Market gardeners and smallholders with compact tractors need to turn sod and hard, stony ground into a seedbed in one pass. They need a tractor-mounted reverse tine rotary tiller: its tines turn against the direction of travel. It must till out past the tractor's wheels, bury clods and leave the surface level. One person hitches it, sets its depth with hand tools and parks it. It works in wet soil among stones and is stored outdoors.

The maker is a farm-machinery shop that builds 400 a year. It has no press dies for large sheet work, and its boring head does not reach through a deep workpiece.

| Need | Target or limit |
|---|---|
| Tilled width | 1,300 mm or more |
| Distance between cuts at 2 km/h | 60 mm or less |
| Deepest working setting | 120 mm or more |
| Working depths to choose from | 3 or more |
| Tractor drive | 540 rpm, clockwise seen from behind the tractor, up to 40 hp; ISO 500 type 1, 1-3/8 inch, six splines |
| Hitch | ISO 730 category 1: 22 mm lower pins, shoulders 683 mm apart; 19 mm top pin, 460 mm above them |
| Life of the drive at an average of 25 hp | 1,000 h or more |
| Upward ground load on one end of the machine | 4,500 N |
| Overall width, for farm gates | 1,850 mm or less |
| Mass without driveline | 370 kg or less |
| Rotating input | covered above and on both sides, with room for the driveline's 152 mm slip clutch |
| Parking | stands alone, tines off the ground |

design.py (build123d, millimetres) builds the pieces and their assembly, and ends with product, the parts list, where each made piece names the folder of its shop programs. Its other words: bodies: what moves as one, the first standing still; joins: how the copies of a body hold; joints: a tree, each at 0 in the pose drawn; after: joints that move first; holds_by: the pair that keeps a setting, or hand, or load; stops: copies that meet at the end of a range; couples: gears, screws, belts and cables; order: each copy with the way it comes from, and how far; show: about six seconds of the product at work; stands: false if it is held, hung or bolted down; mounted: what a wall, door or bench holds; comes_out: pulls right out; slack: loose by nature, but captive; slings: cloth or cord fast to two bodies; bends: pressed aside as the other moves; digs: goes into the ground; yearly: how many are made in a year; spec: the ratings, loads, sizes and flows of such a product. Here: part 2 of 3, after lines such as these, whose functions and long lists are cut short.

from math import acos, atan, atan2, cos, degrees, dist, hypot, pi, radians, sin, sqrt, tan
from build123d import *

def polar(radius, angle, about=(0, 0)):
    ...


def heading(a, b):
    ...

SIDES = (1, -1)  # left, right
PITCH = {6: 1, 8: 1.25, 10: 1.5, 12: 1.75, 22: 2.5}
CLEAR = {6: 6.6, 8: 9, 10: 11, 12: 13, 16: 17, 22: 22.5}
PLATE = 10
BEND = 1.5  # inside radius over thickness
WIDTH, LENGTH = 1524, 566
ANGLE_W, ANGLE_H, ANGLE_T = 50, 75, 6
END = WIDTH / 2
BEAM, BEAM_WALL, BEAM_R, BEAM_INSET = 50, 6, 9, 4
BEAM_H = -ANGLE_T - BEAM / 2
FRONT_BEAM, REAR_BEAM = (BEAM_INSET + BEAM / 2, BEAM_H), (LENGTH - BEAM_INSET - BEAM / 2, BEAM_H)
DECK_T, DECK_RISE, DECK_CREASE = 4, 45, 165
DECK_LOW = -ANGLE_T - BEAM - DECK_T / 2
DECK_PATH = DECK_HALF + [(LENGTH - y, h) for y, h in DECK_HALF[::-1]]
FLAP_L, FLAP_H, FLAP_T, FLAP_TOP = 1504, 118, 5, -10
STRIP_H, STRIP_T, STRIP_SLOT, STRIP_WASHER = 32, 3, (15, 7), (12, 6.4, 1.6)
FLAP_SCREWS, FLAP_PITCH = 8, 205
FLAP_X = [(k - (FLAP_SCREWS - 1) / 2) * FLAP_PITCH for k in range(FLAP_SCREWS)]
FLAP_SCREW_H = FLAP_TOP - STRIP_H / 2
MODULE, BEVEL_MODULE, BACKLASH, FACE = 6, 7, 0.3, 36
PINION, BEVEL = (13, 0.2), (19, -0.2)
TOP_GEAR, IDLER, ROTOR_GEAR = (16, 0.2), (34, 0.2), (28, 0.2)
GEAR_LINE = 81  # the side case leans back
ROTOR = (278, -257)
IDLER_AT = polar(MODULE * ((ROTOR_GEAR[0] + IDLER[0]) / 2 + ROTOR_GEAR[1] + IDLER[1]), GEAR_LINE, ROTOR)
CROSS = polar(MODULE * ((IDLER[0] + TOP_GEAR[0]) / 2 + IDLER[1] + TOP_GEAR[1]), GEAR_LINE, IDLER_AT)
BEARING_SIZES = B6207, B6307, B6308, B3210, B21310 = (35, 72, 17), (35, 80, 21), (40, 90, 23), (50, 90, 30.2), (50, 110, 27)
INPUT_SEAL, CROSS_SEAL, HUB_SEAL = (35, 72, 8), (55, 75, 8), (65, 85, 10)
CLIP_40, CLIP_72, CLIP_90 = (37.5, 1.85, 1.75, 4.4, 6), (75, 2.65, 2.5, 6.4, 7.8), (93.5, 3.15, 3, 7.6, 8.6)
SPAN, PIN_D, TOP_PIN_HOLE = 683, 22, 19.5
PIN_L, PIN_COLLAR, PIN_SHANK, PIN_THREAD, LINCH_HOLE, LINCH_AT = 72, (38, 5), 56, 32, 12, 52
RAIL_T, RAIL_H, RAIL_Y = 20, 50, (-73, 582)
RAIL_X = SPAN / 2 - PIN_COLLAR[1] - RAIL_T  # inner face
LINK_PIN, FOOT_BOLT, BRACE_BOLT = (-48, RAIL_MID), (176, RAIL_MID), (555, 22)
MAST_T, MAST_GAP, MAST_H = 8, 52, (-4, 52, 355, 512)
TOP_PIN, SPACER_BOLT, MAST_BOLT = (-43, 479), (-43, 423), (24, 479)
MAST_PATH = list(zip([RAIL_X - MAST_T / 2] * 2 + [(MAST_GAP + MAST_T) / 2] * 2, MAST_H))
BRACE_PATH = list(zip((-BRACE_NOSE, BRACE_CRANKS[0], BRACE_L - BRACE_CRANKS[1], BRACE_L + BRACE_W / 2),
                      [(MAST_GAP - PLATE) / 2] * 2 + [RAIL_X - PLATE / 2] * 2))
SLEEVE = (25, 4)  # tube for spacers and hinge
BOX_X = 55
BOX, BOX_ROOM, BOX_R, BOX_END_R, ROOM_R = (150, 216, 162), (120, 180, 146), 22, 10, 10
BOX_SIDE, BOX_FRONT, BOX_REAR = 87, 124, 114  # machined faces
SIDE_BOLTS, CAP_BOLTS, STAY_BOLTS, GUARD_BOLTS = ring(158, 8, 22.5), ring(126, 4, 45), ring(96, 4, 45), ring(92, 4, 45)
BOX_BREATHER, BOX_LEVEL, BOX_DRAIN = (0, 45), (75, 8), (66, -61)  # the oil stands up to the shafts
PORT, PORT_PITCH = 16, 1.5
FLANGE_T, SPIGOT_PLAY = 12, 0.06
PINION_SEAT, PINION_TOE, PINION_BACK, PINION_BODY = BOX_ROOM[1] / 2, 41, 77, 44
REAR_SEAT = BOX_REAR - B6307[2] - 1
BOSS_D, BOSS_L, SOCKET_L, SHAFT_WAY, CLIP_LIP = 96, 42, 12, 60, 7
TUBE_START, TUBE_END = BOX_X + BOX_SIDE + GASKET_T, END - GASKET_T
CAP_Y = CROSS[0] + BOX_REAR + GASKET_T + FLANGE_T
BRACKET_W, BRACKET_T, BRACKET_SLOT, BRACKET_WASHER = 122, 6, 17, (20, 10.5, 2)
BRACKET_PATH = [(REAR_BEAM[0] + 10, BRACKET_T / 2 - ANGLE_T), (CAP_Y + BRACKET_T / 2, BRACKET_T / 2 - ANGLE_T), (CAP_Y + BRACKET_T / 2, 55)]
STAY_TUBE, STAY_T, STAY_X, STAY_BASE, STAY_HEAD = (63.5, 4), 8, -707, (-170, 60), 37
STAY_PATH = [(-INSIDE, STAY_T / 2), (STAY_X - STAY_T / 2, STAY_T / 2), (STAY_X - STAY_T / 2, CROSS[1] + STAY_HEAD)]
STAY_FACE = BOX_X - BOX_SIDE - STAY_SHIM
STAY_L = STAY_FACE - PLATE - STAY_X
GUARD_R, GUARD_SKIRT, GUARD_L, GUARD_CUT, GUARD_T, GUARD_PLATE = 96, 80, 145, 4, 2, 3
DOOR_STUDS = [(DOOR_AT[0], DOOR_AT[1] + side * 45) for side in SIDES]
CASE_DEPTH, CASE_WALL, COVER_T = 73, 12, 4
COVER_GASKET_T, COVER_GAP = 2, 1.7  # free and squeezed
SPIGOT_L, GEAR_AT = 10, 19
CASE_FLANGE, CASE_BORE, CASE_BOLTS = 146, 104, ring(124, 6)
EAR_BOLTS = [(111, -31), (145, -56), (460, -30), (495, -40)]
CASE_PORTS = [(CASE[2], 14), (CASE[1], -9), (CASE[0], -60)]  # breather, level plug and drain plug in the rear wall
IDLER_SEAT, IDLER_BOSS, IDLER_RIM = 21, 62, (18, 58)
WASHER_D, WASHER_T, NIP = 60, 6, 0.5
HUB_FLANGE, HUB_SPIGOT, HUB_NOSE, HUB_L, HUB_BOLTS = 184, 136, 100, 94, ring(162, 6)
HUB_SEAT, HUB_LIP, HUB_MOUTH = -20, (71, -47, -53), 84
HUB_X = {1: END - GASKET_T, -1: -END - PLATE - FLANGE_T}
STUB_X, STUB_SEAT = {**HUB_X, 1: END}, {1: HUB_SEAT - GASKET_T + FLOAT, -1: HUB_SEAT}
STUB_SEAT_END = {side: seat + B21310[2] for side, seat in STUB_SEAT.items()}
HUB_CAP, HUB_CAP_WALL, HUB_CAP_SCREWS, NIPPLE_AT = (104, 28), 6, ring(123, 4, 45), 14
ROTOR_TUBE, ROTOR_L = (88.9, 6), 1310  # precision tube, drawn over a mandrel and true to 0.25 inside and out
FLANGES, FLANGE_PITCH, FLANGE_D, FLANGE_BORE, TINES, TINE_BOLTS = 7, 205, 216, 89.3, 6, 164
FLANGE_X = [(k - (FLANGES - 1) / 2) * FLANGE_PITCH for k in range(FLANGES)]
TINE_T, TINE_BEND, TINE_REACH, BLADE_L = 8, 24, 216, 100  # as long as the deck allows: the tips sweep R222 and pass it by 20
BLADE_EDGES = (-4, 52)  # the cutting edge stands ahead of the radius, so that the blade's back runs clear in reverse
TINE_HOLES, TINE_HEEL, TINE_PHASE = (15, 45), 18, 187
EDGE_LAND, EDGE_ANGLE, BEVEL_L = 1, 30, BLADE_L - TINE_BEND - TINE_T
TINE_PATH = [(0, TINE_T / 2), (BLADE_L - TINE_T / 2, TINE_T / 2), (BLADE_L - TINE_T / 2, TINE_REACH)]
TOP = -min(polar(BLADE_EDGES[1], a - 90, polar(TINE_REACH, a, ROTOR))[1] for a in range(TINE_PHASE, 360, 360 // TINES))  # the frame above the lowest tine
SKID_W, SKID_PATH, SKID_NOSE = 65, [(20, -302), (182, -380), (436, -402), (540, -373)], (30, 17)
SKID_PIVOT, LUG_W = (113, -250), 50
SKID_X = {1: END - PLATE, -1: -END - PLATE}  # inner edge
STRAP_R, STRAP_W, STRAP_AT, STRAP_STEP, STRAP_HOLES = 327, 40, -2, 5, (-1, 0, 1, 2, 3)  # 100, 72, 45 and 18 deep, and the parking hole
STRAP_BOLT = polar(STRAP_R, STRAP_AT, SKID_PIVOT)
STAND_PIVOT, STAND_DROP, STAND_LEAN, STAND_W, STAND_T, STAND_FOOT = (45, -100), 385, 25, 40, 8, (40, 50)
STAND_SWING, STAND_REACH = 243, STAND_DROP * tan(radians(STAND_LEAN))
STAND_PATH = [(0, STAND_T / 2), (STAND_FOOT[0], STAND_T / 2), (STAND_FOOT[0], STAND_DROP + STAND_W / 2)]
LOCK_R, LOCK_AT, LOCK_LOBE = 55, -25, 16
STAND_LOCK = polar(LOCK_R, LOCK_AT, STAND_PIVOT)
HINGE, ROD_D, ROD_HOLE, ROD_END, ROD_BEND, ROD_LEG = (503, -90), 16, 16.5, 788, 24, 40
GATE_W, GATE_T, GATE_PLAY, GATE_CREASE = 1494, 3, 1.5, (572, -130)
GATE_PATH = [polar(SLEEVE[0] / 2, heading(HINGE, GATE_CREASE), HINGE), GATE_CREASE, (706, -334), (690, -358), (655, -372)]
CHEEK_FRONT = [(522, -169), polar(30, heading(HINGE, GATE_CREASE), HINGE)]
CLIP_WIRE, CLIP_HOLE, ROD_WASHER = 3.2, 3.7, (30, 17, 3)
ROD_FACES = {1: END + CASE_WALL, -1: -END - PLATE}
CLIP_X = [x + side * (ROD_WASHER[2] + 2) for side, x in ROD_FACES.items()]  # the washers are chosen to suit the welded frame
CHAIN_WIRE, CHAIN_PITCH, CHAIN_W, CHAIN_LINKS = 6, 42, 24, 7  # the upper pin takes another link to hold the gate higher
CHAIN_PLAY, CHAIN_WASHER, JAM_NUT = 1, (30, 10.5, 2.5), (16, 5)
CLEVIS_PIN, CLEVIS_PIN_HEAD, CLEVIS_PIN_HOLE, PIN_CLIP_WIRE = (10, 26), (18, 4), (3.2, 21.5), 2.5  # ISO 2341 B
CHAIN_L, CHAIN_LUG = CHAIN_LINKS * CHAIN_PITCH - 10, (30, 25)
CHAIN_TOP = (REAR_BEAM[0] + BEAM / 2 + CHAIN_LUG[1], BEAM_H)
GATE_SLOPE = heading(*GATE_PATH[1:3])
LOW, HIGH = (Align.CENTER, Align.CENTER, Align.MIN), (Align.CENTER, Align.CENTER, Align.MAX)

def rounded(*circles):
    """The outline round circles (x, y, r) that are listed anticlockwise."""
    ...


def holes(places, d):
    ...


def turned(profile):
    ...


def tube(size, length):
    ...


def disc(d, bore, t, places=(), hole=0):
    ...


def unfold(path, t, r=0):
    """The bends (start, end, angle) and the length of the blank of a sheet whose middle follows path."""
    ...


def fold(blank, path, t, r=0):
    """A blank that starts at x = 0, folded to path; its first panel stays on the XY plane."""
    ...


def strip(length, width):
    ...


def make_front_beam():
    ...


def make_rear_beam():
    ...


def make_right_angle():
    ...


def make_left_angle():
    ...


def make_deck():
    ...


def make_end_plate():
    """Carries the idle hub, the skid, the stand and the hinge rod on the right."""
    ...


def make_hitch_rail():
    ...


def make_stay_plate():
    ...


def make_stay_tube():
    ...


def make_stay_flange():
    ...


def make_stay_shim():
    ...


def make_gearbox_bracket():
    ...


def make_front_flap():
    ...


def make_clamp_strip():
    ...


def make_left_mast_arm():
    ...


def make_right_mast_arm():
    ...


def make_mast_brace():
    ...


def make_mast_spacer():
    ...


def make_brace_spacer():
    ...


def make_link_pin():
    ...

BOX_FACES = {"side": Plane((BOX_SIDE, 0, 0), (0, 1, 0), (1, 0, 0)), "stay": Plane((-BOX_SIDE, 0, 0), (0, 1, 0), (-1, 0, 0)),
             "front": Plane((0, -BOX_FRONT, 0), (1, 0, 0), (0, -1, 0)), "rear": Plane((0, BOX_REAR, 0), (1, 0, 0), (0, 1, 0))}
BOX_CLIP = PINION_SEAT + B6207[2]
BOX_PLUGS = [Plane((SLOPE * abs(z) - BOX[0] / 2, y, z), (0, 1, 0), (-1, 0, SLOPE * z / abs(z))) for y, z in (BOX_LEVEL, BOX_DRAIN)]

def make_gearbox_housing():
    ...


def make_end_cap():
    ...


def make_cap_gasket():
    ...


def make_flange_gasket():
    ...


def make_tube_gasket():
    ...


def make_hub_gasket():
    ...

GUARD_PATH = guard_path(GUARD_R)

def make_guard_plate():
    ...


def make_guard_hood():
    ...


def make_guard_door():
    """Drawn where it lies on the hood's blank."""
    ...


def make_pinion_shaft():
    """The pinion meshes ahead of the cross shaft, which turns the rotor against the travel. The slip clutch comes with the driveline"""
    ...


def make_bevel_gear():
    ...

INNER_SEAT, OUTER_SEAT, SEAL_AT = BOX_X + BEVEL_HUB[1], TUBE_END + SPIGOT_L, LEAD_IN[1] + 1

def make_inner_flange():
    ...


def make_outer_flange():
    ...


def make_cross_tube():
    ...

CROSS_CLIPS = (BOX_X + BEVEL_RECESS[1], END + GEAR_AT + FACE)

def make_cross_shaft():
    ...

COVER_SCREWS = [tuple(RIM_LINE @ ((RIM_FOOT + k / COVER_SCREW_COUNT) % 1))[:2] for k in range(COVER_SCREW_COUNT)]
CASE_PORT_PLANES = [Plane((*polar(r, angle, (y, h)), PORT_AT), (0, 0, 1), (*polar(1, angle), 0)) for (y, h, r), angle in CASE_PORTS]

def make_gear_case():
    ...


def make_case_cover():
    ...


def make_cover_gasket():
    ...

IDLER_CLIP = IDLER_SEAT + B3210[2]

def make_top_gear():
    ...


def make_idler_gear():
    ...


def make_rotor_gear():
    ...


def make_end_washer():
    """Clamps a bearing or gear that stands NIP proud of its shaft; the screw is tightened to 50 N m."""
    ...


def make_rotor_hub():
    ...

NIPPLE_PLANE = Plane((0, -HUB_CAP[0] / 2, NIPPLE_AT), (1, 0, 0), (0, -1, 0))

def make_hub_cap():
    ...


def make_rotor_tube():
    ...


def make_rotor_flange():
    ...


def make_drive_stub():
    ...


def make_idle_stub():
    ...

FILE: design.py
def blank_tine(side):
    ((_, shank, _),), axis = unfold(TINE_PATH, TINE_T, TINE_BEND)
    bolts = [polar(TINE_BOLTS / 2, 180 + angle, (axis, 0)) for angle in TINE_HOLES]
    back, edge = BLADE_EDGES
    heel_way = heading((shank, back), bolts[1]) - degrees(atan(TINE_HEEL / dist((shank, back), bolts[1])))
    with BuildSketch() as blank:
        with BuildLine():
            toe, start, end = (bolts[0][0] + 7, 0), polar(TINE_HEEL, heel_way - 90, bolts[1]), polar(TINE_HEEL, 30, bolts[1])
            Polyline(end, toe, (shank, edge), (0, edge), (0, back), (shank, back), start)
            ThreePointArc(start, polar(TINE_HEEL, -45, bolts[1]), end)
        make_face()
        holes(bolts, CLEAR[12])
    return blank.sketch if side > 0 else Sketch([-face for face in blank.sketch.mirror(Plane.XZ).faces()])


def tine(side):
    """The blade lies on the XY plane with its tip at x = 0; its leading edge is bevelled on the inside."""
    edge = BLADE_EDGES[1]
    with BuildPart() as piece:
        add(fold(blank_tine(side), TINE_PATH, TINE_T, TINE_BEND))
        with BuildSketch(Plane.YZ):
            with BuildLine():
                Polyline((side * edge, EDGE_LAND), (side * edge, TINE_T), (side * (edge - (TINE_T - EDGE_LAND) / tan(radians(EDGE_ANGLE))), TINE_T), close=True)
            make_face()
        extrude(amount=BEVEL_L, dir=(1, 0, 0), mode=Mode.SUBTRACT)
    return piece.part


def make_left_tine():
    return tine(1)


def make_right_tine():
    return tine(-1)


# Skids

def blank_skid():
    with BuildSketch() as blank:
        length, (long, wide) = unfold(SKID_PATH, PLATE)[1], SKID_NOSE
        half = [(0, SKID_W / 2 - wide), (long, SKID_W / 2), (length, SKID_W / 2)]
        Polygon(*[(x, -y) for x, y in half], *half[::-1], align=None)
    return blank.sketch


def make_skid():
    return fold(blank_skid(), SKID_PATH, PLATE)


def height_over(point, a, b):
    return dist(a, point) * sin(radians(heading(a, point) - heading(a, b)))


def make_skid_lug():
    with BuildPart() as piece:
        with BuildSketch() as outline:
            with Locations((0, LUG_W / 2)):
                Rectangle(LUG_W, height_over(SKID_PIVOT, *SKID_PATH[:2]) + (LUG_W - PLATE) / 2, align=(Align.CENTER, Align.MAX))
            fillet(outline.vertices().group_by(Axis.Y)[-1], 12)
            holes([(0, 0)], CLEAR[12])
        extrude(amount=PLATE)
    return piece.part


def make_depth_strap():
    """An arc about the skid's pivot that stands on the skid; the bolt takes one of its holes."""
    slope = heading(*SKID_PATH[1:3])
    with BuildPart() as piece:
        with BuildSketch():
            SlotArc(CenterArc(SKID_PIVOT, STRAP_R, -40, 40 + STRAP_AT + STRAP_STEP * STRAP_HOLES[-1], mode=Mode.PRIVATE), STRAP_W)
            with Locations(Location(polar(PLATE / 2, slope + 90, SKID_PATH[1]), slope)):
                Rectangle(2 * STRAP_R, STRAP_R, align=(Align.CENTER, Align.MAX), mode=Mode.SUBTRACT)
            holes([polar(STRAP_R, STRAP_AT + k * STRAP_STEP, SKID_PIVOT) for k in STRAP_HOLES], CLEAR[12])
        extrude(amount=PLATE)
    return piece.part


def blank_stand_leg():
    """As it stands: x runs up from the foot, y to the rear. One hole locks it folded, the other let down."""
    ((_, heel, _),), length = unfold(STAND_PATH, STAND_T)
    pivot, ankle = (length - STAND_W / 2, STAND_REACH), heel + 2 * STAND_T
    locks = [polar(LOCK_R, 90 - LOCK_AT - angle, pivot) for angle in (0, STAND_SWING)]
    with BuildSketch() as blank:
        strip(ankle, STAND_FOOT[1])
        add(rounded(*[(ankle, side * (STAND_FOOT[1] / 2 - STAND_T), STAND_T) for side in SIDES], (*pivot, STAND_W / 2)))
        add(rounded((*pivot, STAND_W / 2), *[(*lock, LOCK_LOBE) for lock in locks]))
        holes([pivot], CLEAR[12])
        holes(locks, CLEAR[10])
    return blank.sketch


def make_stand_leg():
    return fold(blank_stand_leg(), STAND_PATH, STAND_T)


# Tailgate

def blank_tailgate():
    with BuildSketch() as blank:
        strip(unfold(GATE_PATH, GATE_T)[1], GATE_W)
    return blank.sketch


def make_tailgate():
    return fold(blank_tailgate(), GATE_PATH, GATE_T)


def make_tailgate_cheek():
    with BuildPart() as piece:
        with BuildSketch() as outline:
            Polygon(*(GATE_PATH[1:] + CHEEK_FRONT)[::-1], align=None)
            fillet(outline.vertices(), (BEND + 0.5) * GATE_T)
        extrude(amount=GATE_T)
    return piece.part


def make_hinge_tube():
    return tube(SLEEVE, WIDTH - 2 * GATE_PLAY)


ROD_L = 2 * ROD_END


def make_hinge_rod():
    with BuildPart() as piece:
        with BuildLine(Plane.XZ):
            FilletPolyline((0, 0), (0, -ROD_L - ROD_BEND), (ROD_BEND + ROD_LEG, -ROD_L - ROD_BEND), radius=ROD_BEND)
        with BuildSketch():
            Circle(ROD_D / 2)
        sweep()
        with Locations(*[Plane.YZ * Pos(0, x - ROD_END) for x in CLIP_X]):
            Hole(CLIP_HOLE / 2, ROD_D)
    return piece.part


def make_chain_lug():
    with BuildPart() as piece:
        with BuildSketch():
            Circle(CHAIN_LUG[0] / 2)
            Rectangle(CHAIN_LUG[1], CHAIN_LUG[0], align=(Align.MAX, Align.CENTER))
            holes([(0, 0)], CLEAR[10])
        extrude(amount=PLATE)
    return piece.part


# Bought parts

HEXAGON = {6: (10, 4, 6), 8: (13, 5.3, 0), 10: (16, 6.4, 11.4), 12: (18, 7.5, 14.4), 16: (24, 10, 19.6), 22: (34, 0, 22)}  # across flats, head, lock nut


def hexagon(flats, height):
    with BuildPart() as piece:
        with BuildSketch():
            RegularPolygon(flats / 2, 6, major_radius=False)
        extrude(amount=height)
        add(turned([(0, 0), (1.16 * flats, 0, 0.08 * flats), (1.16 * flats, height, 0.08 * flats), (0, height)]), mode=Mode.INTERSECT)
    return piece.part


def make_bolt(d, length):
    with BuildPart() as piece:
        add(hexagon(*HEXAGON[d][:2]))
        add(turned([(0, 0), (0, -length), (d, -length, 0.6), (d, 0)]))
    return piece.part


def make_lock_nut(d):
    flats, _, height = HEXAGON[d]
    with BuildPart() as piece:
        add(hexagon(flats, 0.75 * height))
        with Locations((0, 0, 0.75 * height)):
            Cone(0.47 * flats, 0.4 * flats, 0.25 * height, align=LOW)
        Hole(d / 2)
    return piece.part


def make_jam_nut():
    with BuildPart() as piece:
        add(hexagon(*JAM_NUT))
        Hole(10 / 2)
    return piece.part


def make_clevis_pin():
    (d, length), (hole, at) = CLEVIS_PIN, CLEVIS_PIN_HOLE
    with BuildPart() as piece:
        add(turned([(0, -length), (d, -length, 1), (d, 0), (CLEVIS_PIN_HEAD[0], 0), (*CLEVIS_PIN_HEAD, 1), (0, CLEVIS_PIN_HEAD[1])]))
        with Locations(Plane.YZ * Pos(0, -at)):
            Hole(hole / 2)
    return piece.part


def make_bearing_ring(size, outer):
    bore, outside, width = size
    inner = bore + 0.33 * (outside - bore)
    return turned([(inner + 0.4, 0), (outside, 0, 1.5), (outside, width, 1.5), (inner + 0.4, width)] if outer
                  else [(bore, 0, 1.5), (inner, 0), (inner, width), (bore, width, 1.5)])


def make_seal(size):
    """The open side, toward the oil, is +z."""
    d, outside, w = size
    return turned([(outside, 0, 0.8), (outside, w, 0.8), (outside - 4, w), (outside - 4, 0.3 * w), (d + 5, 0.3 * w), (d + 5, 0.95 * w), (d + 3.5, 0.95 * w),
                   (d, 0.72 * w), (d + 3, 0.28 * w), (d, 0.1 * w), (d, 0.04 * w), (d + 3, 0)])

def make_circlip(size, way):
    """way: 1 on a shaft, -1 in a bore."""
    groove, _, t, wide, lug = size
    with BuildPart() as piece:
        with BuildSketch():
            Circle(groove / 2 + (0.8 * wide if way > 0 else 0))
            Circle(groove / 2 - (0 if way > 0 else 0.8 * wide), mode=Mode.SUBTRACT)
            eyes = [polar(groove / 2 + way * (lug / 2 + 0.2), side * 900 / groove) for side in SIDES]
            with Locations(*eyes):
                Circle(lug / 2)
            holes(eyes, 2.5)
            Rectangle(groove, lug, align=(Align.MIN, Align.CENTER), mode=Mode.SUBTRACT)
        extrude(amount=t)
    return piece.part

def make_breather():
    with BuildPart() as piece:
        add(hexagon(19, 6))
        add(turned([(4, -10), (PORT, -10, 1), (PORT, 0), (17, 0), (17, 14, 3), (0, 14), (0, 10), (4, 10)]))
    return piece.part


def make_plug():
    with BuildPart() as piece:
        Cylinder(PORT / 2, 10, align=HIGH)
        with BuildSketch():
            RegularPolygon(4, 6, major_radius=False)
        extrude(amount=-5, mode=Mode.SUBTRACT)
    return piece.part


def make_grease_nipple():
    with BuildPart() as piece:
        add(hexagon(7, 3))
        add(turned([(0, -5.5), (6, -5.5, 0.6), (6, 3), (4.9, 4.4), (4.9, 5.8), (6.5, 6.8), (6.5, 7.9), (3.2, 10.5), (0, 10.5)]))
    return piece.part


def make_r_clip(rod, d):
    """The straight leg of wire d lies on the x axis, in the cross hole of a rod along z."""
    grip, loop, bend, y = (rod + d) / 2 + 0.02, 2.4 * d, 2 * d, 3.2 * d
    x = sqrt((grip + bend) ** 2 - y ** 2)
    back = -x - sqrt((bend + loop) ** 2 - (y - loop) ** 2)
    with BuildPart() as piece:
        with BuildLine() as wire:
            leg = Line((x + bend, 0), (back, 0))
            for end in (polar(loop, heading((back, loop), (-x, y)), (back, loop)), *[polar(grip, heading((0, 0), (side * x, y))) for side in (-1, 1)], polar(bend, -40, (x, y))):
                leg = TangentArc(leg @ 1, end, tangent=leg % 1)
        with BuildSketch(Plane.YZ.offset(x + bend)):
            Circle(d / 2)
        sweep(path=wire.line)
    return piece.part


def make_chain():
    """From the middle of the upper pin along x."""
    with BuildSketch() as middle:
        SlotOverall(CHAIN_PITCH + CHAIN_WIRE, CHAIN_W - CHAIN_WIRE)
    with BuildPart() as link:
        with BuildSketch(Plane(middle.wire() @ 0, z_dir=middle.wire() % 0)):
            Circle(CHAIN_WIRE / 2)
        sweep(path=middle.wire())
    first, step = CHAIN_PITCH / 2 - 5, CHAIN_PITCH - 0.005
    return Part([Location((first + k * step, 0, 0), (90 * (k % 2), 0, 0)) * link.part.solid() for k in range(CHAIN_LINKS)])


# Places

def across(x, at=(0, 0), way=1, turn=0):
    """At x and a place of the side view, with the piece's z to the left (way 1) or the right."""
    return Plane((x, at[0], TOP + at[1]), (0, 1, 0), (way, 0, 0)).location * Rot(Z=turn)


def along(y, x, h, way):
    """With the piece's z to the rear (way 1) or the front."""
    return Plane((x, y, TOP + h), (1, 0, 0), (0, way, 0)).location


def folded(origin, u, v, path, t):
    """Lays a folded piece on its path, which is drawn in the directions u and v."""
    return Plane(Vector(origin) + (0, 0, TOP), u, v).location * Pos(path[0][0], 0, path[0][1]) * Rot(Y=-heading(*path[:2])) * Pos(Z=-t / 2)


def bolted(x, at, way, grip):
    """The places of a bolt whose head faces way, and of its nut."""
    return across(x, at, way), across(x - way * grip, at, -way)


X, Y, Z = (1, 0, 0), (0, 1, 0), (0, 0, 1)
BOX_AT = Pos(BOX_X, CROSS[0], TOP + CROSS[1])
PINION_AT = along(CROSS[0], BOX_X, CROSS[1], -1)
PINION_TURN = (180 + (180 - GEAR_LINE) * BEVEL[0]) / PINION[0]
HUBS = [across(HUB_X[side], ROTOR, side) for side in SIDES]
STUBS = [across(STUB_X[side], ROTOR, side) for side in SIDES]
ROTOR_BEARINGS = [stub * Pos(Z=STUB_SEAT[side]) for stub, side in zip(STUBS, SIDES)]
HUB_SEALS = [hub * Pos(Z=HUB_LIP[1] + (k + soil) * HUB_SEAL[2]) * Rot(X=180 * soil)  # one faces the oil; the rest face the soil, and let old grease out
             for hub, facing in zip(HUBS, ((1, 0), (1, 1))) for k, soil in enumerate(facing)]
TINE_SEATS = [(x, TINE_PHASE + k * 360 / TINES, SIDES[k % 2]) for x in FLANGE_X for k in range(TINES)]
TINE_FIXINGS = [bolted(x + side * (PLATE / 2 + TINE_T), polar(TINE_BOLTS / 2, angle + hole, ROTOR), side, PLATE + TINE_T)
                for x, angle, side in TINE_SEATS for hole in TINE_HOLES]
EAR_FIXINGS = [bolted(END + CASE_WALL, p, 1, CASE_WALL + ANGLE_T) for p in EAR_BOLTS]
SKID_FIXINGS = [bolted(x, p, side, grip) for p in (SKID_PIVOT, STRAP_BOLT)
                for x, side, grip in ((END + CASE_WALL, 1, CASE_WALL + PLATE), (-END - 2 * PLATE, -1, 2 * PLATE))]
RAIL_FIXINGS = [bolted(side * (RAIL_X + RAIL_T), p, side, RAIL_T + t) for p, t in ((FOOT_BOLT, MAST_T), (BRACE_BOLT, PLATE)) for side in SIDES]
MAST_FIXINGS = [bolted(MAST_GAP / 2 + MAST_T, p, 1, MAST_GAP + 2 * MAST_T) for p in (SPACER_BOLT, MAST_BOLT)]
CHAIN_SLANT = degrees(acos((height_over(CHAIN_TOP, *GATE_PATH[1:3]) - CHAIN_LUG[1] - GATE_T / 2) / CHAIN_L))
CHAIN_WAY = GATE_SLOPE - 90 + CHAIN_SLANT
CHAIN_FOOT = polar(CHAIN_L, CHAIN_WAY, CHAIN_TOP)
CHAIN_STACK = JAM_NUT[1] + CHAIN_WIRE + CHAIN_PLAY + CHAIN_WASHER[2]
CHAIN_FIXING = bolted(BOX_X - JAM_NUT[1] + CHAIN_STACK, CHAIN_FOOT, 1, CHAIN_STACK + PLATE)
PINS = [(BOX_X - PLATE, CHAIN_TOP, -1, -90), (-END, STAND_LOCK, 1, 180)]  # the head, the way that it faces, and the way that the clip goes on
STAND_X = -END - PLATE - STAND_T
STAND_AT = across(STAND_X, STAND_PIVOT, turn=-STAND_SWING) * Plane((0, 0, 0), Z, Y).location * Pos(STAND_T / 2 - STAND_FOOT[0], -STAND_REACH, -STAND_DROP)
STAND_FIXING = bolted(STAND_X, STAND_PIVOT, -1, STAND_T + PLATE)
GUARD_AT = BOX_AT * BOX_FACES["front"].location
HOOD_AT = folded((BOX_X, CROSS[0] - BOX_FRONT - GUARD_PLATE, CROSS[1]), X, Z, GUARD_PATH, GUARD_T)
CASE_PLUGS = [across(END) * plane.location for plane in CASE_PORT_PLANES]
BRACKET_WASHERS = [along(CAP_Y + BRACKET_T, BOX_X + x, CROSS[1] + h, 1) for x, h in CAP_BOLTS if h < 0]
END_SCREWS = [STUBS[0] * Pos(Z=GEAR_AT + FACE), STUBS[1] * Pos(Z=STUB_SEAT_END[-1]), across(END + IDLER_CLIP, IDLER_AT)]
FLANGE_BOLTS = [
    *[across(TUBE_END - FLANGE_T, CROSS, -1) * Pos(p) for p in CASE_BOLTS],
    *[across(HUB_X[1] - FLANGE_T, ROTOR, -1) * Pos(p) for p in HUB_BOLTS],
    *[HUBS[1] * Pos(p) for p in HUB_BOLTS],
    *[along(CAP_Y, BOX_X + x, CROSS[1] + h, 1) for x, h in CAP_BOLTS if h > 0]]
FLAP_WASHERS = [along(BEAM_INSET - FLAP_T - STRIP_T, x, FLAP_SCREW_H, -1) for x in FLAP_X]
SMALL_SCREWS = [
    *[across(END + CASE_DEPTH + COVER_GAP + COVER_T, p) for p in COVER_SCREWS],
    *[HUBS[1] * Pos(*p, SPIGOT_L + HUB_CAP_WALL) for p in HUB_CAP_SCREWS],
    *[place * Pos(Z=STRIP_WASHER[2]) for place in FLAP_WASHERS]]


def tine_at(x, angle, side):
    return Plane((x + side * (PLATE / 2 + BLADE_L), *polar(TINE_REACH, angle, (ROTOR[0], TOP + ROTOR[1]))), (-side, 0, 0), (0, *polar(-1, angle))).location


if __name__ == "__main__":
    rail, brace, link_pin, hub, flange, washer = make_hitch_rail(), make_mast_brace(), make_link_pin(), make_rotor_hub(), make_rotor_flange(), make_end_washer()
    left_tine, right_tine, skid, lug, strap = make_left_tine(), make_right_tine(), make_skid(), make_skid_lug(), make_depth_strap()
    cheek, chain_lug, hub_seal, clip, breather = make_tailgate_cheek(), make_chain_lug(), make_seal(HUB_SEAL), make_circlip(CLIP_40, 1), make_breather()
    bolt = {size: make_bolt(*size) for size in ((6, 16), (8, 16), (8, 25), (10, 25), (10, 30), (10, 35), (10, 40), (12, 25), (12, 35), (12, 40), (16, 55), (16, 90))}
    nut = {d: make_lock_nut(d) for d in (6, 10, 12, 16, 22)}
    inner, outer = ({size: make_bearing_ring(size, which) for size in BEARING_SIZES} for which in (False, True))
    lock_washer, chain_washer, clevis_pin, plug = disc(21.1, 12.2, 2.5), disc(*CHAIN_WASHER), make_clevis_pin(), make_plug()
    pin_clip = make_r_clip(CLEVIS_PIN[0], PIN_CLIP_WIRE)
    assembly = Compound(children=[
        folded((0, 0, 0), Y, Z, DECK_PATH, DECK_T) * make_deck(),  # Deck-1
        Pos(0, FRONT_BEAM[0], TOP + BEAM_H) * make_front_beam(),  # Front beam-1
        Pos(0, REAR_BEAM[0], TOP + BEAM_H) * make_rear_beam(),  # Rear beam-1
        along(LENGTH, END, 0, -1) * Rot(Z=180) * make_left_angle(),  # Left angle-1
        along(0, -END, 0, 1) * make_right_angle(),  # Right angle-1
        across(-END - PLATE) * make_end_plate(),  # End plate-1
        *[across(x) * rail for x in (RAIL_X, -RAIL_X - RAIL_T)],  # Hitch rail
        folded((0, CROSS[0], 0), X, Z, STAY_PATH, STAY_T) * make_stay_plate(),  # Stay plate-1
        across(STAY_X, CROSS) * make_stay_tube(),  # Stay tube-1
        across(STAY_X + STAY_L, CROSS) * make_stay_flange(),  # Stay flange-1
        across(STAY_FACE, CROSS) * make_stay_shim(),  # Stay shim-1
        folded((BOX_X, 0, 0), Y, Z, BRACKET_PATH, BRACKET_T) * make_gearbox_bracket(),  # Gearbox bracket-1
        along(BEAM_INSET, 0, FLAP_TOP, -1) * make_front_flap(),  # Front flap-1
        along(BEAM_INSET - FLAP_T, 0, FLAP_SCREW_H, -1) * make_clamp_strip(),  # Clamp strip-1
        folded((0, 0, 0), X, Z, MAST_PATH, MAST_T) * make_left_mast_arm(),  # Left mast arm-1
        folded((0, 0, 0), (-1, 0, 0), Z, MAST_PATH, MAST_T) * make_right_mast_arm(),  # Right mast arm-1
        *[folded((0, *MAST_BOLT), (0, *polar(1, heading(MAST_BOLT, BRACE_BOLT))), (side, 0, 0), BRACE_PATH, PLATE) * brace for side in SIDES],  # Mast brace
        across(-MAST_GAP / 2, SPACER_BOLT) * make_mast_spacer(),  # Mast spacer-1
        across(PLATE - MAST_GAP / 2, MAST_BOLT) * make_brace_spacer(),  # Brace spacer-1
        *[across(side * (RAIL_X + RAIL_T), LINK_PIN, side) * link_pin for side in SIDES],  # Link pin
        BOX_AT * make_gearbox_housing(),  # Gearbox housing-1
        along(CAP_Y - FLANGE_T, BOX_X, CROSS[1], 1) * make_end_cap(),  # End cap-1
        BOX_AT * BOX_FACES["rear"].location * make_cap_gasket(),  # Cap gasket-1
        BOX_AT * BOX_FACES["side"].location * make_flange_gasket(),  # Flange gasket-1
        GUARD_AT * make_guard_plate(),  # Guard plate-1
        HOOD_AT * make_guard_hood(),  # Guard hood-1
        HOOD_AT * Pos(Z=GUARD_T) * make_guard_door(),  # Guard door-1
        PINION_AT * Rot(Z=PINION_TURN) * make_pinion_shaft(),  # Pinion shaft-1
        across(BOX_X, CROSS, turn=GEAR_LINE) * make_bevel_gear(),  # Bevel gear-1
        across(0, CROSS, turn=GEAR_LINE) * make_cross_shaft(),  # Cross shaft-1
        across(TUBE_START, CROSS) * make_inner_flange(),  # Inner flange-1
        across(TUBE_END, CROSS, -1) * make_outer_flange(),  # Outer flange-1
        across(TUBE_END, CROSS) * make_tube_gasket(),  # Tube gasket-1
        HUBS[0] * make_hub_gasket(),  # Hub gasket-1
        across(TUBE_START + BOSS_L - SOCKET_L, CROSS) * make_cross_tube(),  # Cross tube-1
        across(END) * make_gear_case(),  # Gear case-1
        across(END + CASE_DEPTH) * make_cover_gasket(),  # Cover gasket-1
        across(END + CASE_DEPTH + COVER_GAP) * make_case_cover(),  # Case cover-1
        across(END, CROSS, turn=GEAR_LINE) * make_top_gear(),  # Top gear-1
        across(END, IDLER_AT, turn=GEAR_LINE + 180 / IDLER[0]) * make_idler_gear(),  # Idler gear-1
        across(END, ROTOR, turn=GEAR_LINE) * make_rotor_gear(),  # Rotor gear-1
        *[place * washer for place in END_SCREWS],  # End washer
        *[place * hub for place in HUBS],  # Rotor hub
        HUBS[1] * Pos(Z=SPIGOT_L) * make_hub_cap(),  # Hub cap-1
        across(-ROTOR_L / 2, ROTOR) * make_rotor_tube(),  # Rotor tube-1
        *[across(x - PLATE / 2, ROTOR, turn=TINE_PHASE) * flange for x in FLANGE_X],  # Rotor flange
        STUBS[0] * Rot(Z=GEAR_LINE) * make_drive_stub(),  # Drive stub-1
        STUBS[1] * make_idle_stub(),  # Idle stub-1
        *[tine_at(*seat) * left_tine for seat in TINE_SEATS[::2]],  # Left tine
        *[tine_at(*seat) * right_tine for seat in TINE_SEATS[1::2]],  # Right tine
        *[folded((SKID_X[side] + side * SKID_W / 2, 0, 0), Y, Z, SKID_PATH, PLATE) * skid for side in SIDES],  # Skid
        *[across(SKID_X[side] + min(side, 0) * PLATE, SKID_PIVOT, turn=heading(*SKID_PATH[:2])) * lug for side in SIDES],  # Skid lug
        *[across(SKID_X[side] + min(side, 0) * PLATE) * strap for side in SIDES],  # Depth strap
        STAND_AT * make_stand_leg(),  # Stand leg-1
        folded((0, 0, 0), Y, Z, GATE_PATH, GATE_T) * make_tailgate(),  # Tailgate-1
        *[across(x) * cheek for x in (GATE_W / 2, -GATE_W / 2 - GATE_T)],  # Tailgate cheek
        across(GATE_PLAY - END, HINGE) * make_hinge_tube(),  # Hinge tube-1
        across(ROD_END, HINGE, turn=-90) * make_hinge_rod(),  # Hinge rod-1
        *[across(x - PLATE, at, turn=turn) * chain_lug for x, at, turn in ((BOX_X, CHAIN_TOP, 0), (BOX_X - JAM_NUT[1], CHAIN_FOOT, GATE_SLOPE + 90))],  # Chain lug
        across(BOX_X + (CHAIN_WIRE + CHAIN_PLAY) / 2, CHAIN_TOP, turn=CHAIN_WAY) * make_chain(),  # Chain-1
        PINION_AT * Pos(Z=PINION_SEAT) * inner[B6207],  # Front bearing inner-1
        PINION_AT * Pos(Z=PINION_SEAT) * outer[B6207],  # Front bearing outer-1

        PINION_AT * Pos(Z=-REAR_SEAT - B6307[2]) * inner[B6307],  # Rear bearing inner-1
        PINION_AT * Pos(Z=-REAR_SEAT - B6307[2]) * outer[B6307],  # Rear bearing outer-1
        across(INNER_SEAT, CROSS) * inner[B6308],  # Cross bearing inner-1
        across(INNER_SEAT, CROSS) * outer[B6308],  # Cross bearing outer-1
        across(OUTER_SEAT, CROSS, -1) * inner[B6308],  # Sealed bearing inner-1

        across(OUTER_SEAT, CROSS, -1) * outer[B6308],  # Sealed bearing outer-1
        across(END + IDLER_SEAT, IDLER_AT) * inner[B3210],  # Idler bearing inner-1
        across(END + IDLER_SEAT, IDLER_AT) * outer[B3210],  # Idler bearing outer-1
        *[place * inner[B21310] for place in ROTOR_BEARINGS],  # Rotor bearing inner
        *[place * outer[B21310] for place in ROTOR_BEARINGS],  # Rotor bearing outer
        PINION_AT * Pos(Z=BOX_FRONT - 1) * Rot(X=180) * make_seal(INPUT_SEAL),  # Input seal-1
        across(INNER_SEAT + B6308[2] + SEAL_AT + CROSS_SEAL[2], CROSS, -1) * make_seal(CROSS_SEAL),  # Cross seal-1
        *[place * hub_seal for place in HUB_SEALS],  # Hub seal
        *[across(x, CROSS, way) * clip for x, way in zip(CROSS_CLIPS, (-1, 1))],  # Shaft circlip
        PINION_AT * Pos(Z=BOX_CLIP) * make_circlip(CLIP_72, -1),  # Input circlip-1
        *[place * make_circlip(CLIP_90, -1) for place in (across(END + IDLER_CLIP, IDLER_AT), across(INNER_SEAT, CROSS, -1))],  # Bore circlip
        *[place * breather for place in (BOX_AT * Pos(*BOX_BREATHER, BOX[2] / 2), CASE_PLUGS[0] * Pos(Z=1.2))],  # Breather
        *[place * plug for place in (BOX_AT * BOX_PLUGS[0].location, CASE_PLUGS[1])],  # Level plug
        *[place * plug for place in (BOX_AT * BOX_PLUGS[1].location, CASE_PLUGS[2])],  # Drain plug
        HUBS[1] * Pos(Z=SPIGOT_L) * NIPPLE_PLANE.location * make_grease_nipple(),  # Grease nipple-1
        *[across(x, HINGE, side) * disc(*ROD_WASHER) for side, x in ROD_FACES.items()],  # Rod washer
        *[across(x, HINGE, turn=-90) * make_r_clip(ROD_D, CLIP_WIRE) for x in CLIP_X],  # R-clip
        *[across(x, at, way, turn) * clevis_pin for x, at, way, turn in PINS],  # Clevis pin
        *[across(x - way * CLEVIS_PIN_HOLE[1], at, turn=turn) * pin_clip for x, at, way, turn in PINS],  # Pin clip
        *[place * Pos(Z=WASHER_T) * lock_washer for place in END_SCREWS],  # Lock washer
        *[across(BOX_X + CHAIN_WIRE + CHAIN_PLAY, at) * chain_washer for at in (CHAIN_TOP, CHAIN_FOOT)],  # Chain washer
        *[place * disc(*BRACKET_WASHER) for place in BRACKET_WASHERS],  # Bracket washer
        *[place * disc(*STRIP_WASHER) for place in FLAP_WASHERS],  # Flap washer
        *[place * bolt[6, 16] for place in SMALL_SCREWS],  # Screw M6x16
        *[place * bolt[10, 25] for place in FLANGE_BOLTS],  # Screw M10x25
        *[GUARD_AT * Pos(*p, GUARD_PLATE) * bolt[8, 16] for p in GUARD_BOLTS],  # Guard screw
        *[HOOD_AT * Pos(*p) * Rot(X=180) * bolt[6, 16] for p in DOOR_STUDS],  # Door stud
        *[HOOD_AT * Pos(*p, 2 * GUARD_T) * nut[6] for p in DOOR_STUDS],  # Door nut
        *[across(TUBE_START + FLANGE_T, CROSS) * Pos(p) * bolt[8, 25] for p in SIDE_BOLTS],  # Flange screw
        *[across(STAY_FACE - PLATE, CROSS, -1) * Pos(p) * bolt[10, 30] for p in STAY_BOLTS],  # Stay screw
        *[place * Pos(Z=BRACKET_WASHER[2]) * bolt[10, 35] for place in BRACKET_WASHERS],  # Bracket screw
        CHAIN_FIXING[0] * bolt[10, 40],  # Chain bolt-1
        *[place * Pos(Z=WASHER_T + 2.5) * bolt[12, 25] for place in END_SCREWS],  # End screw
        *[head * bolt[12, 40] for head, _ in TINE_FIXINGS],  # Tine bolt
        *[head * bolt[12, 35] for head, _ in EAR_FIXINGS],  # Case bolt
        *[head * bolt[12, 40] for head, _ in SKID_FIXINGS],  # Skid bolt
        STAND_FIXING[0] * bolt[12, 35],  # Stand bolt-1
        *[head * bolt[16, 55] for head, _ in RAIL_FIXINGS],  # Rail bolt
        *[head * bolt[16, 90] for head, _ in MAST_FIXINGS],  # Mast bolt
        across(BOX_X - JAM_NUT[1], CHAIN_FOOT) * make_jam_nut(),  # Jam nut-1
        CHAIN_FIXING[1] * nut[10],  # Chain nut-1
        *[place * nut[12] for _, place in TINE_FIXINGS],  # Tine nut
        *[place * nut[12] for _, place in EAR_FIXINGS],  # Case nut
        *[place * nut[12] for _, place in SKID_FIXINGS],  # Skid nut
        STAND_FIXING[1] * nut[12],  # Stand nut-1
        *[place * nut[16] for _, place in RAIL_FIXINGS + MAST_FIXINGS],  # Mast nut
        *[across(side * (RAIL_X - MAST_T), LINK_PIN, -side) * nut[22] for side in SIDES],  # Pin nut
    ])

PAINT, STEEL, ZINC = "light grey paint", "ground steel", "zinc steel"
MADE = {
    ("mild steel S235", PAINT): ["Deck", "Front beam", "Rear beam", "Left angle", "Right angle", "End plate", "Hitch rail", "Stay plate", "Stay tube", "Stay flange",
                                 "Stay shim", "Gearbox bracket", "Guard plate", "Guard hood", "Guard door", "Clamp strip", "Left mast arm", "Right mast arm", "Case cover",
                                 "Tailgate cheek", "Hinge tube", "Hinge rod", "Chain lug"],
    ("structural steel S355", PAINT): ["Inner flange", "Outer flange", "Cross tube", "Rotor tube", "Rotor flange",
                                       "Mast brace", "Mast spacer", "Brace spacer", "Skid", "Skid lug", "Depth strap", "Stand leg", "Tailgate"],
    ("steel C45", PAINT): ["Idle stub"],
    ("ductile iron", PAINT): ["Gear case"],
    ("cast iron", PAINT): ["Gearbox housing", "Rotor hub", "End cap", "Hub cap"],
    ("case-hardening steel 16MnCr5", STEEL): ["Pinion shaft", "Bevel gear", "Top gear", "Idler gear", "Rotor gear"],
    ("alloy steel 42CrMo4", PAINT): ["Drive stub", "Left tine", "Right tine"],
    ("alloy steel 42CrMo4", STEEL): ["Cross shaft"],
    ("alloy steel 42CrMo4", ZINC): ["Link pin"],
    ("wear steel 450 HB", "blackened steel"): ["End washer"],
    ("rubber NR", "dark grey rubber"): ["Front flap"],  # belting with fabric plies
    ("card", "grey card"): ["Cap gasket", "Flange gasket", "Tube gasket", "Hub gasket"],  # oil-proof gasket paper, drawn as squeezed
    ("rubber NBR", "black rubber"): ["Cover gasket"],
}
# These screws and bolts are class 8.8, which their names leave out
STANDARD = {"Screw M6x16": "ISO4017 M6x16", "Guard screw": "ISO4017 M8x16", "Flange screw": "ISO4017 M8x25", "Screw M10x25": "ISO4017 M10x25",
            "Stay screw": "ISO4017 M10x30", "Bracket screw": "ISO4017 M10x35", "End screw": "ISO4017 M12x25", "Case bolt": "ISO4017 M12x35",
            "Stand bolt": "ISO4017 M12x35", "Skid bolt": "ISO4017 M12x40", "Rail bolt": "ISO4017 M16x55", "Mast bolt": "ISO4017 M16x90",
            "Case nut": "ISO7040 M12", "Skid nut": "ISO7040 M12", "Stand nut": "ISO7040 M12", "Mast nut": "ISO7040 M16",
            "Chain bolt": "ISO4017 M10x40", "Jam nut": "ISO4035 M10", "Chain nut": "ISO7040 M10",
            "Rod washer": "ISO7089 M16", "Bracket washer": "ISO7089 M10", "Flap washer": "ISO7089 M6"}
BEARINGS = {"Front bearing": ("ball bearing 6207 C3", B6207), "Rear bearing": ("ball bearing 6307 C3", B6307), "Cross bearing": ("ball bearing 6308 C3", B6308),
            "Sealed bearing": ("sealed ball bearing 6308-2RS C3", B6308), "Idler bearing": ("double-row ball bearing 3210", B3210),
            "Rotor bearing": ("spherical roller bearing 21310", B21310)}


def sized(name, size):
    return f"{name}, " + " x ".join(map(str, size))


def bought(name, material="mild steel", finish=ZINC, **more):
    return {"bought": name, "material": material, "finish": finish, **more}


def thread(d, pitch, start, end, male=True):
    return [{"male": male, "d": d, "pitch": pitch, "from": [0, 0, start], "to": [0, 0, end]}]


PIECES = {
    **{name: {"folder": name.lower().replace(" ", "_"), "material": material, "finish": finish} for (material, finish), names in MADE.items() for name in names},
    **{name: {"bought": size} for name, size in STANDARD.items()},
    **{f"{name} {which}": bought(sized(*kind), "bearing steel", STEEL) for name, kind in BEARINGS.items() for which in ("inner", "outer")},
    **{name: bought(sized("rotary shaft seal, type AS, nbr", size), "rubber NBR", "black rubber")
       for name, size in (("Input seal", INPUT_SEAL), ("Cross seal", CROSS_SEAL), ("Hub seal", HUB_SEAL))},
    "Shaft circlip": bought("shaft circlip DIN 471 40 x 1.75", "spring steel", "blackened steel", flexible=True),
    "Input circlip": bought("bore circlip DIN 472 72 x 2.5", "spring steel", "blackened steel", flexible=True),
    "Bore circlip": bought("bore circlip DIN 472 90 x 3", "spring steel", "blackened steel", flexible=True),
    "Breather": bought("breather valve M16x1.5, taper thread", threads=thread(PORT, PORT_PITCH, 0, -10)),
    **{name: bought("taper screw plug DIN906 M16x1.5", threads=thread(PORT, PORT_PITCH, 0, -10)) for name in ("Level plug", "Drain plug")},
    "Tine bolt": bought("hexagon blade bolt M12x40, class 10.9, plain shank 15", "bolt steel", threads=thread(12, PITCH[12], -15, -40)),  # tightened to 115 N m
    "Tine nut": bought("full-height nylon-insert nut ISO 7040 M12, class 10", "bolt steel", threads=thread(12, PITCH[12], 0, 10.8, False)),
    "Grease nipple": bought("cone-head grease nipple M6", threads=thread(6, PITCH[6], 0, -5.5)),
    "Pin nut": bought("nylon-insert nut DIN 985 M22", threads=thread(PIN_D, PITCH[PIN_D], 0, 16.5, False)),
    "Door stud": bought("hexagon screw ISO 4018 M6x16, class 4.6, plain", finish=PAINT, threads=thread(6, PITCH[6], 0, -16)),  # welded by its head
    "Door nut": bought("nylon-insert nut DIN 985 M6", threads=thread(6, PITCH[6], 0, 4.5, False)),
    "R-clip": bought("spring R-clip, 3.2 mm wire, on a 16 mm rod", "spring steel", flexible=True),
    "Pin clip": bought("spring R-clip, 2.5 mm wire, on a 10 mm pin", "spring steel", flexible=True),
    "Clevis pin": bought("clevis pin ISO2341 B 10 x 26, 3.2 mm cross hole, zinc-plated"),
    "Lock washer": bought("spring lock washer M12, DIN 127 B, 12.2 x 21.1 x 2.5"),
    "Chain washer": bought("large washer ISO7093 M10, 30 x 2.5"),
    "Chain": bought(f"link chain DIN763 6 x 42, {CHAIN_LINKS} links, 225 kg, zinc-plated"),
}
PIECES["Link pin"]["threads"] = thread(PIN_D, PITCH[PIN_D], PIN_THREAD - PIN_SHANK, -PIN_SHANK)


def copies(name, last, first=1):
    return [f"{name}-{k}" for k in range(first, last + 1)]


def put(names, way, travel):
    return {"put": [n if n[0] == "@" or n[-1].isdigit() else n + "-1" for n in ([names] if isinstance(names, str) else names)], "from": list(way), "travel": travel}


def lead(names, *path):
    return {"put": names, "path": [list(move) for move in path]}


def round_tube(screws, back, front_ones):
    """Screws on a flange come in from the front and from the rear of the tube that it carries."""
    return [lead([screw for k, screw in enumerate(screws) if (k in front_ones) == (way < 0)], (back, 0, 0), (0, way * 90, 0), (0, 0, 200)) for way in SIDES]


def group(name, first, *steps):
    return {"group": name, "steps": [{"put": [first]}, *steps]}


def bearing(name, k=1):
    return [f"{name} bearing inner-{k}", f"{name} bearing outer-{k}"]


def point(x, at):
    return [x, at[0], TOP + at[1]]


LEFT, RIGHT, REAR, FRONT, UP, DOWN = X, (-1, 0, 0), Y, (0, -1, 0), Z, (0, 0, -1)
TINE_NAMES = [f"{'Left' if side > 0 else 'Right'} tine-{k // 2 + 1}" for k, (_, _, side) in enumerate(TINE_SEATS)]
PTO_TORQUE = round(29800 / (540 * pi / 30))  # 40 hp
GATE_OPEN = round(heading(HINGE, (DECK_PATH[-1][0], DECK_LOW - DECK_T / 2)) - heading(HINGE, GATE_CREASE)
                  - degrees(GATE_T / 2 / dist(HINGE, DECK_PATH[-1])), 1)

WELDS = [  # MIG fillets and the stubs' butt welds, in jigs; rotor and cross tube are then straightened, and their seats are finished in line
    *[("Deck-1", other) for other in ("Front beam-1", "Rear beam-1", "Left angle-1", "Right angle-1")],
    *[(a, b) for a in ("Front beam-1", "Rear beam-1") for b in ("Left angle-1", "Right angle-1", *copies("Hitch rail", 2))],
    ("End plate-1", "Right angle-1"), ("Stay plate-1", "Right angle-1"), ("Stay tube-1", "Stay plate-1"), ("Stay flange-1", "Stay tube-1"),
    ("Gearbox bracket-1", "Rear beam-1"), ("Chain lug-1", "Rear beam-1"), ("Inner flange-1", "Cross tube-1"), ("Outer flange-1", "Cross tube-1"),
    ("Guard hood-1", "Guard plate-1"), *[(stud, "Guard hood-1") for stud in copies("Door stud", 2)],
    *[("Rotor tube-1", other) for other in ("Drive stub-1", "Idle stub-1", *copies("Rotor flange", FLANGES))],
    *[("Tailgate-1", other) for other in ("Hinge tube-1", "Chain lug-2", *copies("Tailgate cheek", 2))],
    *[(f"Skid-{k}", f"{other}-{k}") for k in (1, 2) for other in ("Skid lug", "Depth strap")]]
PRESSED = [
    ("Front bearing inner-1", "Pinion shaft-1"), ("Rear bearing inner-1", "Pinion shaft-1"), ("Cross bearing inner-1", "Cross shaft-1"),
    ("Sealed bearing inner-1", "Cross shaft-1"), ("Rotor bearing inner-1", "Drive stub-1"), ("Rotor bearing inner-2", "Idle stub-1"),
    ("Front bearing outer-1", "Gearbox housing-1"), ("Cross bearing outer-1", "Inner flange-1"),
    ("Idler bearing outer-1", "Idler gear-1"), ("Input seal-1", "Gearbox housing-1"), ("Cross seal-1", "Inner flange-1"),
    *[(f"Hub seal-{k}", f"Rotor hub-{(k + 1) // 2}") for k in (1, 2, 3, 4)]]
TAPPED = {
    "Gearbox housing-1": [*copies("Flange screw", 8), *copies("Stay screw", 4), *copies("Screw M10x25", 20, 19), *copies("Bracket screw", 2), *copies("Guard screw", 4)],
    "Gear case-1": [*copies("Screw M10x25", 12), *copies("Screw M6x16", 12), "End screw-3"],
    "End plate-1": copies("Screw M10x25", 18, 13), "Rotor hub-2": copies("Screw M6x16", 16, 13), "Front beam-1": copies("Screw M6x16", 24, 17),
    "Drive stub-1": ["End screw-1"], "Idle stub-1": ["End screw-2"]}
LOCKED = [(screw, piece) for piece, screws in TAPPED.items() for screw in screws]  # thread locker, which also seals the holes through the gear case's back

ORDER = [
    {"put": ["Deck-1"]}, put(["Front beam", "Rear beam"], UP, 60), put("Left angle", LEFT, 60), put("Right angle", RIGHT, 60), put("End plate", RIGHT, 20),
    put([*copies("Hitch rail", 2), "Gearbox bracket"], UP, 60), put("Chain lug", REAR, 20),
    group("stay", "Stay tube-1", put("Stay plate", RIGHT, 20), put("Stay flange", LEFT, 20)), put("@stay", UP, 150),
    group("rotor", "Rotor tube-1", *[put(f"Rotor flange-{k + 1}", LEFT, ROTOR_L / 2 - x + 20) for k, x in enumerate(FLANGE_X)],
          put("Drive stub", LEFT, 80), put("Idle stub", RIGHT, 80),
          *[put(TINE_NAMES[k::TINES], (0, *polar(1, TINE_SEATS[k][1])), 100) for k in range(TINES)],
          *[lead([f"Tine {part}-{2 * n + j}" for n in range(k, FLANGES * TINES, TINES) for j in (1, 2)], (side * back, 0, 0), (0, *polar(160, angle + 30)))
            for part, back in (("bolt", 43), ("nut", -25)) for k, (_, angle, side) in enumerate(TINE_SEATS[:TINES])]),
    lead(["@rotor"], (34, 0, 0), (0, 0, -450)),
    *[group(f"hub {k}", f"Rotor hub-{k}", put(f"Hub seal-{2 * k - 1}", way, 70), put(f"Hub seal-{2 * k}", way, 70), put(bearing("Rotor", k), way, 50))
      for k, way in ((1, LEFT), (2, RIGHT))],
    put("@hub 2", RIGHT, 130), put(copies("Screw M10x25", 18, 13), RIGHT, 30),
    put("End washer-2", RIGHT, 20), put("Lock washer-2", RIGHT, 20), put("End screw-2", RIGHT, 30),
    put("Hub cap", RIGHT, 30), put(copies("Screw M6x16", 16, 13), RIGHT, 30), put("Grease nipple", UP, 20),
    group("pinion", "Pinion shaft-1", put(bearing("Front"), FRONT, 140), put(bearing("Rear"), REAR, 40)),
    group("cross drive", "Cross tube-1", put("Inner flange", RIGHT, 30), put("Outer flange", LEFT, 30), put("Cross shaft", LEFT, 760),
          put("Cross seal", RIGHT, 100), put(bearing("Cross"), RIGHT, 90), put("Bore circlip-2", RIGHT, 70), put(bearing("Sealed"), LEFT, 90),
          put("Bevel gear", RIGHT, 60), put("Shaft circlip-1", RIGHT, 20)),
    group("top gearbox", "Gearbox housing-1", put("Input circlip", FRONT, 30), put("@pinion", REAR, 340), put("Input seal", FRONT, 110),
          put("Cap gasket", REAR, 20), put("End cap", REAR, 40), put(copies("Screw M10x25", 20, 19), REAR, 30), put("Flange gasket", LEFT, 20),
          put("@cross drive", LEFT, 90), *round_tube(copies("Flange screw", 8), 60, (2, 3, 4, 5)), put("Breather-1", UP, 20),
          *[put(name, plane.z_dir, 20) for name, plane in zip(("Level plug-1", "Drain plug-1"), BOX_PLUGS)]),
    put("@top gearbox", UP, 200), put("Stay shim", UP, 160), *round_tube(copies("Stay screw", 4), -35, (1, 2)),
    put(copies("Bracket washer", 2), REAR, 20), put(copies("Bracket screw", 2), REAR, 40),
    group("guard", "Guard plate-1", put("Guard hood", FRONT, 20), put(copies("Door stud", 2), LEFT, 30), put("Guard door", RIGHT, 30),
          put(copies("Door nut", 2), RIGHT, 30)),
    put("@guard", FRONT, 110), put(copies("Guard screw", 4), FRONT, 160),

    group("side case", "Gear case-1", put("Hub gasket", RIGHT, 20), put("@hub 1", RIGHT, 30), put(copies("Screw M10x25", 12, 7), RIGHT, 40)),
    put("Tube gasket", LEFT, 90), put("@side case", LEFT, 170), *round_tube(copies("Screw M10x25", 6), -60, (2, 3, 4)), put(copies("Case bolt", 4), LEFT, 40),
    lead(["Case nut-1", "Case nut-3", "Case nut-4"], (-60, 0, 0), (0, 0, 200)), lead(["Case nut-2"], (-20, 0, 0), (0, 0, -400)),
    group("idler", "Idler gear-1", put(bearing("Idler"), LEFT, 50), put("Bore circlip-1", LEFT, 20)),
    put("Rotor gear", LEFT, 80), put("Top gear", LEFT, 80), put("@idler", LEFT, 80), put("Shaft circlip-2", LEFT, 30),
    *[put([f"{part}-1", f"{part}-3"], LEFT, 50) for part in ("End washer", "Lock washer", "End screw")],
    put("Cover gasket", LEFT, 20), put("Case cover", LEFT, 20), put(copies("Screw M6x16", 12), LEFT, 20),
    *[put(name, (0, *polar(1, angle)), 20) for name, (_, angle) in zip(("Breather-2", "Level plug-2", "Drain plug-2"), CASE_PORTS)],
    put("Front flap", FRONT, 100), put("Clamp strip", FRONT, 100), put(copies("Flap washer", FLAP_SCREWS), FRONT, 100), put(copies("Screw M6x16", 24, 17), FRONT, 100),

    put(["Left mast arm", "Right mast arm"], UP, 100), put("Link pin-1", LEFT, 60), put("Link pin-2", RIGHT, 60), put("Pin nut-1", RIGHT, 40), put("Pin nut-2", LEFT, 40),
    put(copies("Mast brace", 2), UP, 100), put(["Mast spacer", "Brace spacer"], UP, 120),
    put(["Rail bolt-1", "Rail bolt-3", *copies("Mast bolt", 2)], LEFT, 100), put(["Rail bolt-2", "Rail bolt-4"], RIGHT, 60),
    put(["Mast nut-1", "Mast nut-3", "Mast nut-5", "Mast nut-6"], RIGHT, 30), put(["Mast nut-2", "Mast nut-4"], LEFT, 30),
    *[step for k, way, back in ((1, LEFT, RIGHT), (2, RIGHT, LEFT)) for step in (
        group(f"skid {k}", f"Skid-{k}", put([f"Skid lug-{k}", f"Depth strap-{k}"], UP, 30)), put(f"@skid {k}", DOWN, 200),
        put([f"Skid bolt-{k}", f"Skid bolt-{k + 2}"], way, 45), put([f"Skid nut-{k}", f"Skid nut-{k + 2}"], back, 22))],
    group("tailgate", "Tailgate-1", put("Hinge tube", FRONT, 30), put("Tailgate cheek-1", LEFT, 20), put("Tailgate cheek-2", RIGHT, 20), put("Chain lug-2", REAR, 30)),
    put("@tailgate", REAR, 150), group("rod", "Hinge rod-1", put("Rod washer-2", LEFT, ROD_L), put("R-clip-2", UP, 40)),
    put("@rod", RIGHT, ROD_L), put("Rod washer-1", LEFT, 20), put("R-clip-1", UP, 40),
    put("Clevis pin", RIGHT, 35), put("Jam nut", LEFT, 20),
    put("Chain", LEFT, 30), put(copies("Chain washer", 2), LEFT, 20), put("Chain bolt", LEFT, 50), put("Chain nut", RIGHT, 20),
    put("Stand leg", RIGHT, 60), put("Stand bolt", RIGHT, 40), put("Stand nut", LEFT, 22), put("Clevis pin-2", LEFT, 30),
    put("Pin clip-1", UP, 25), put("Pin clip-2", REAR, 25)]
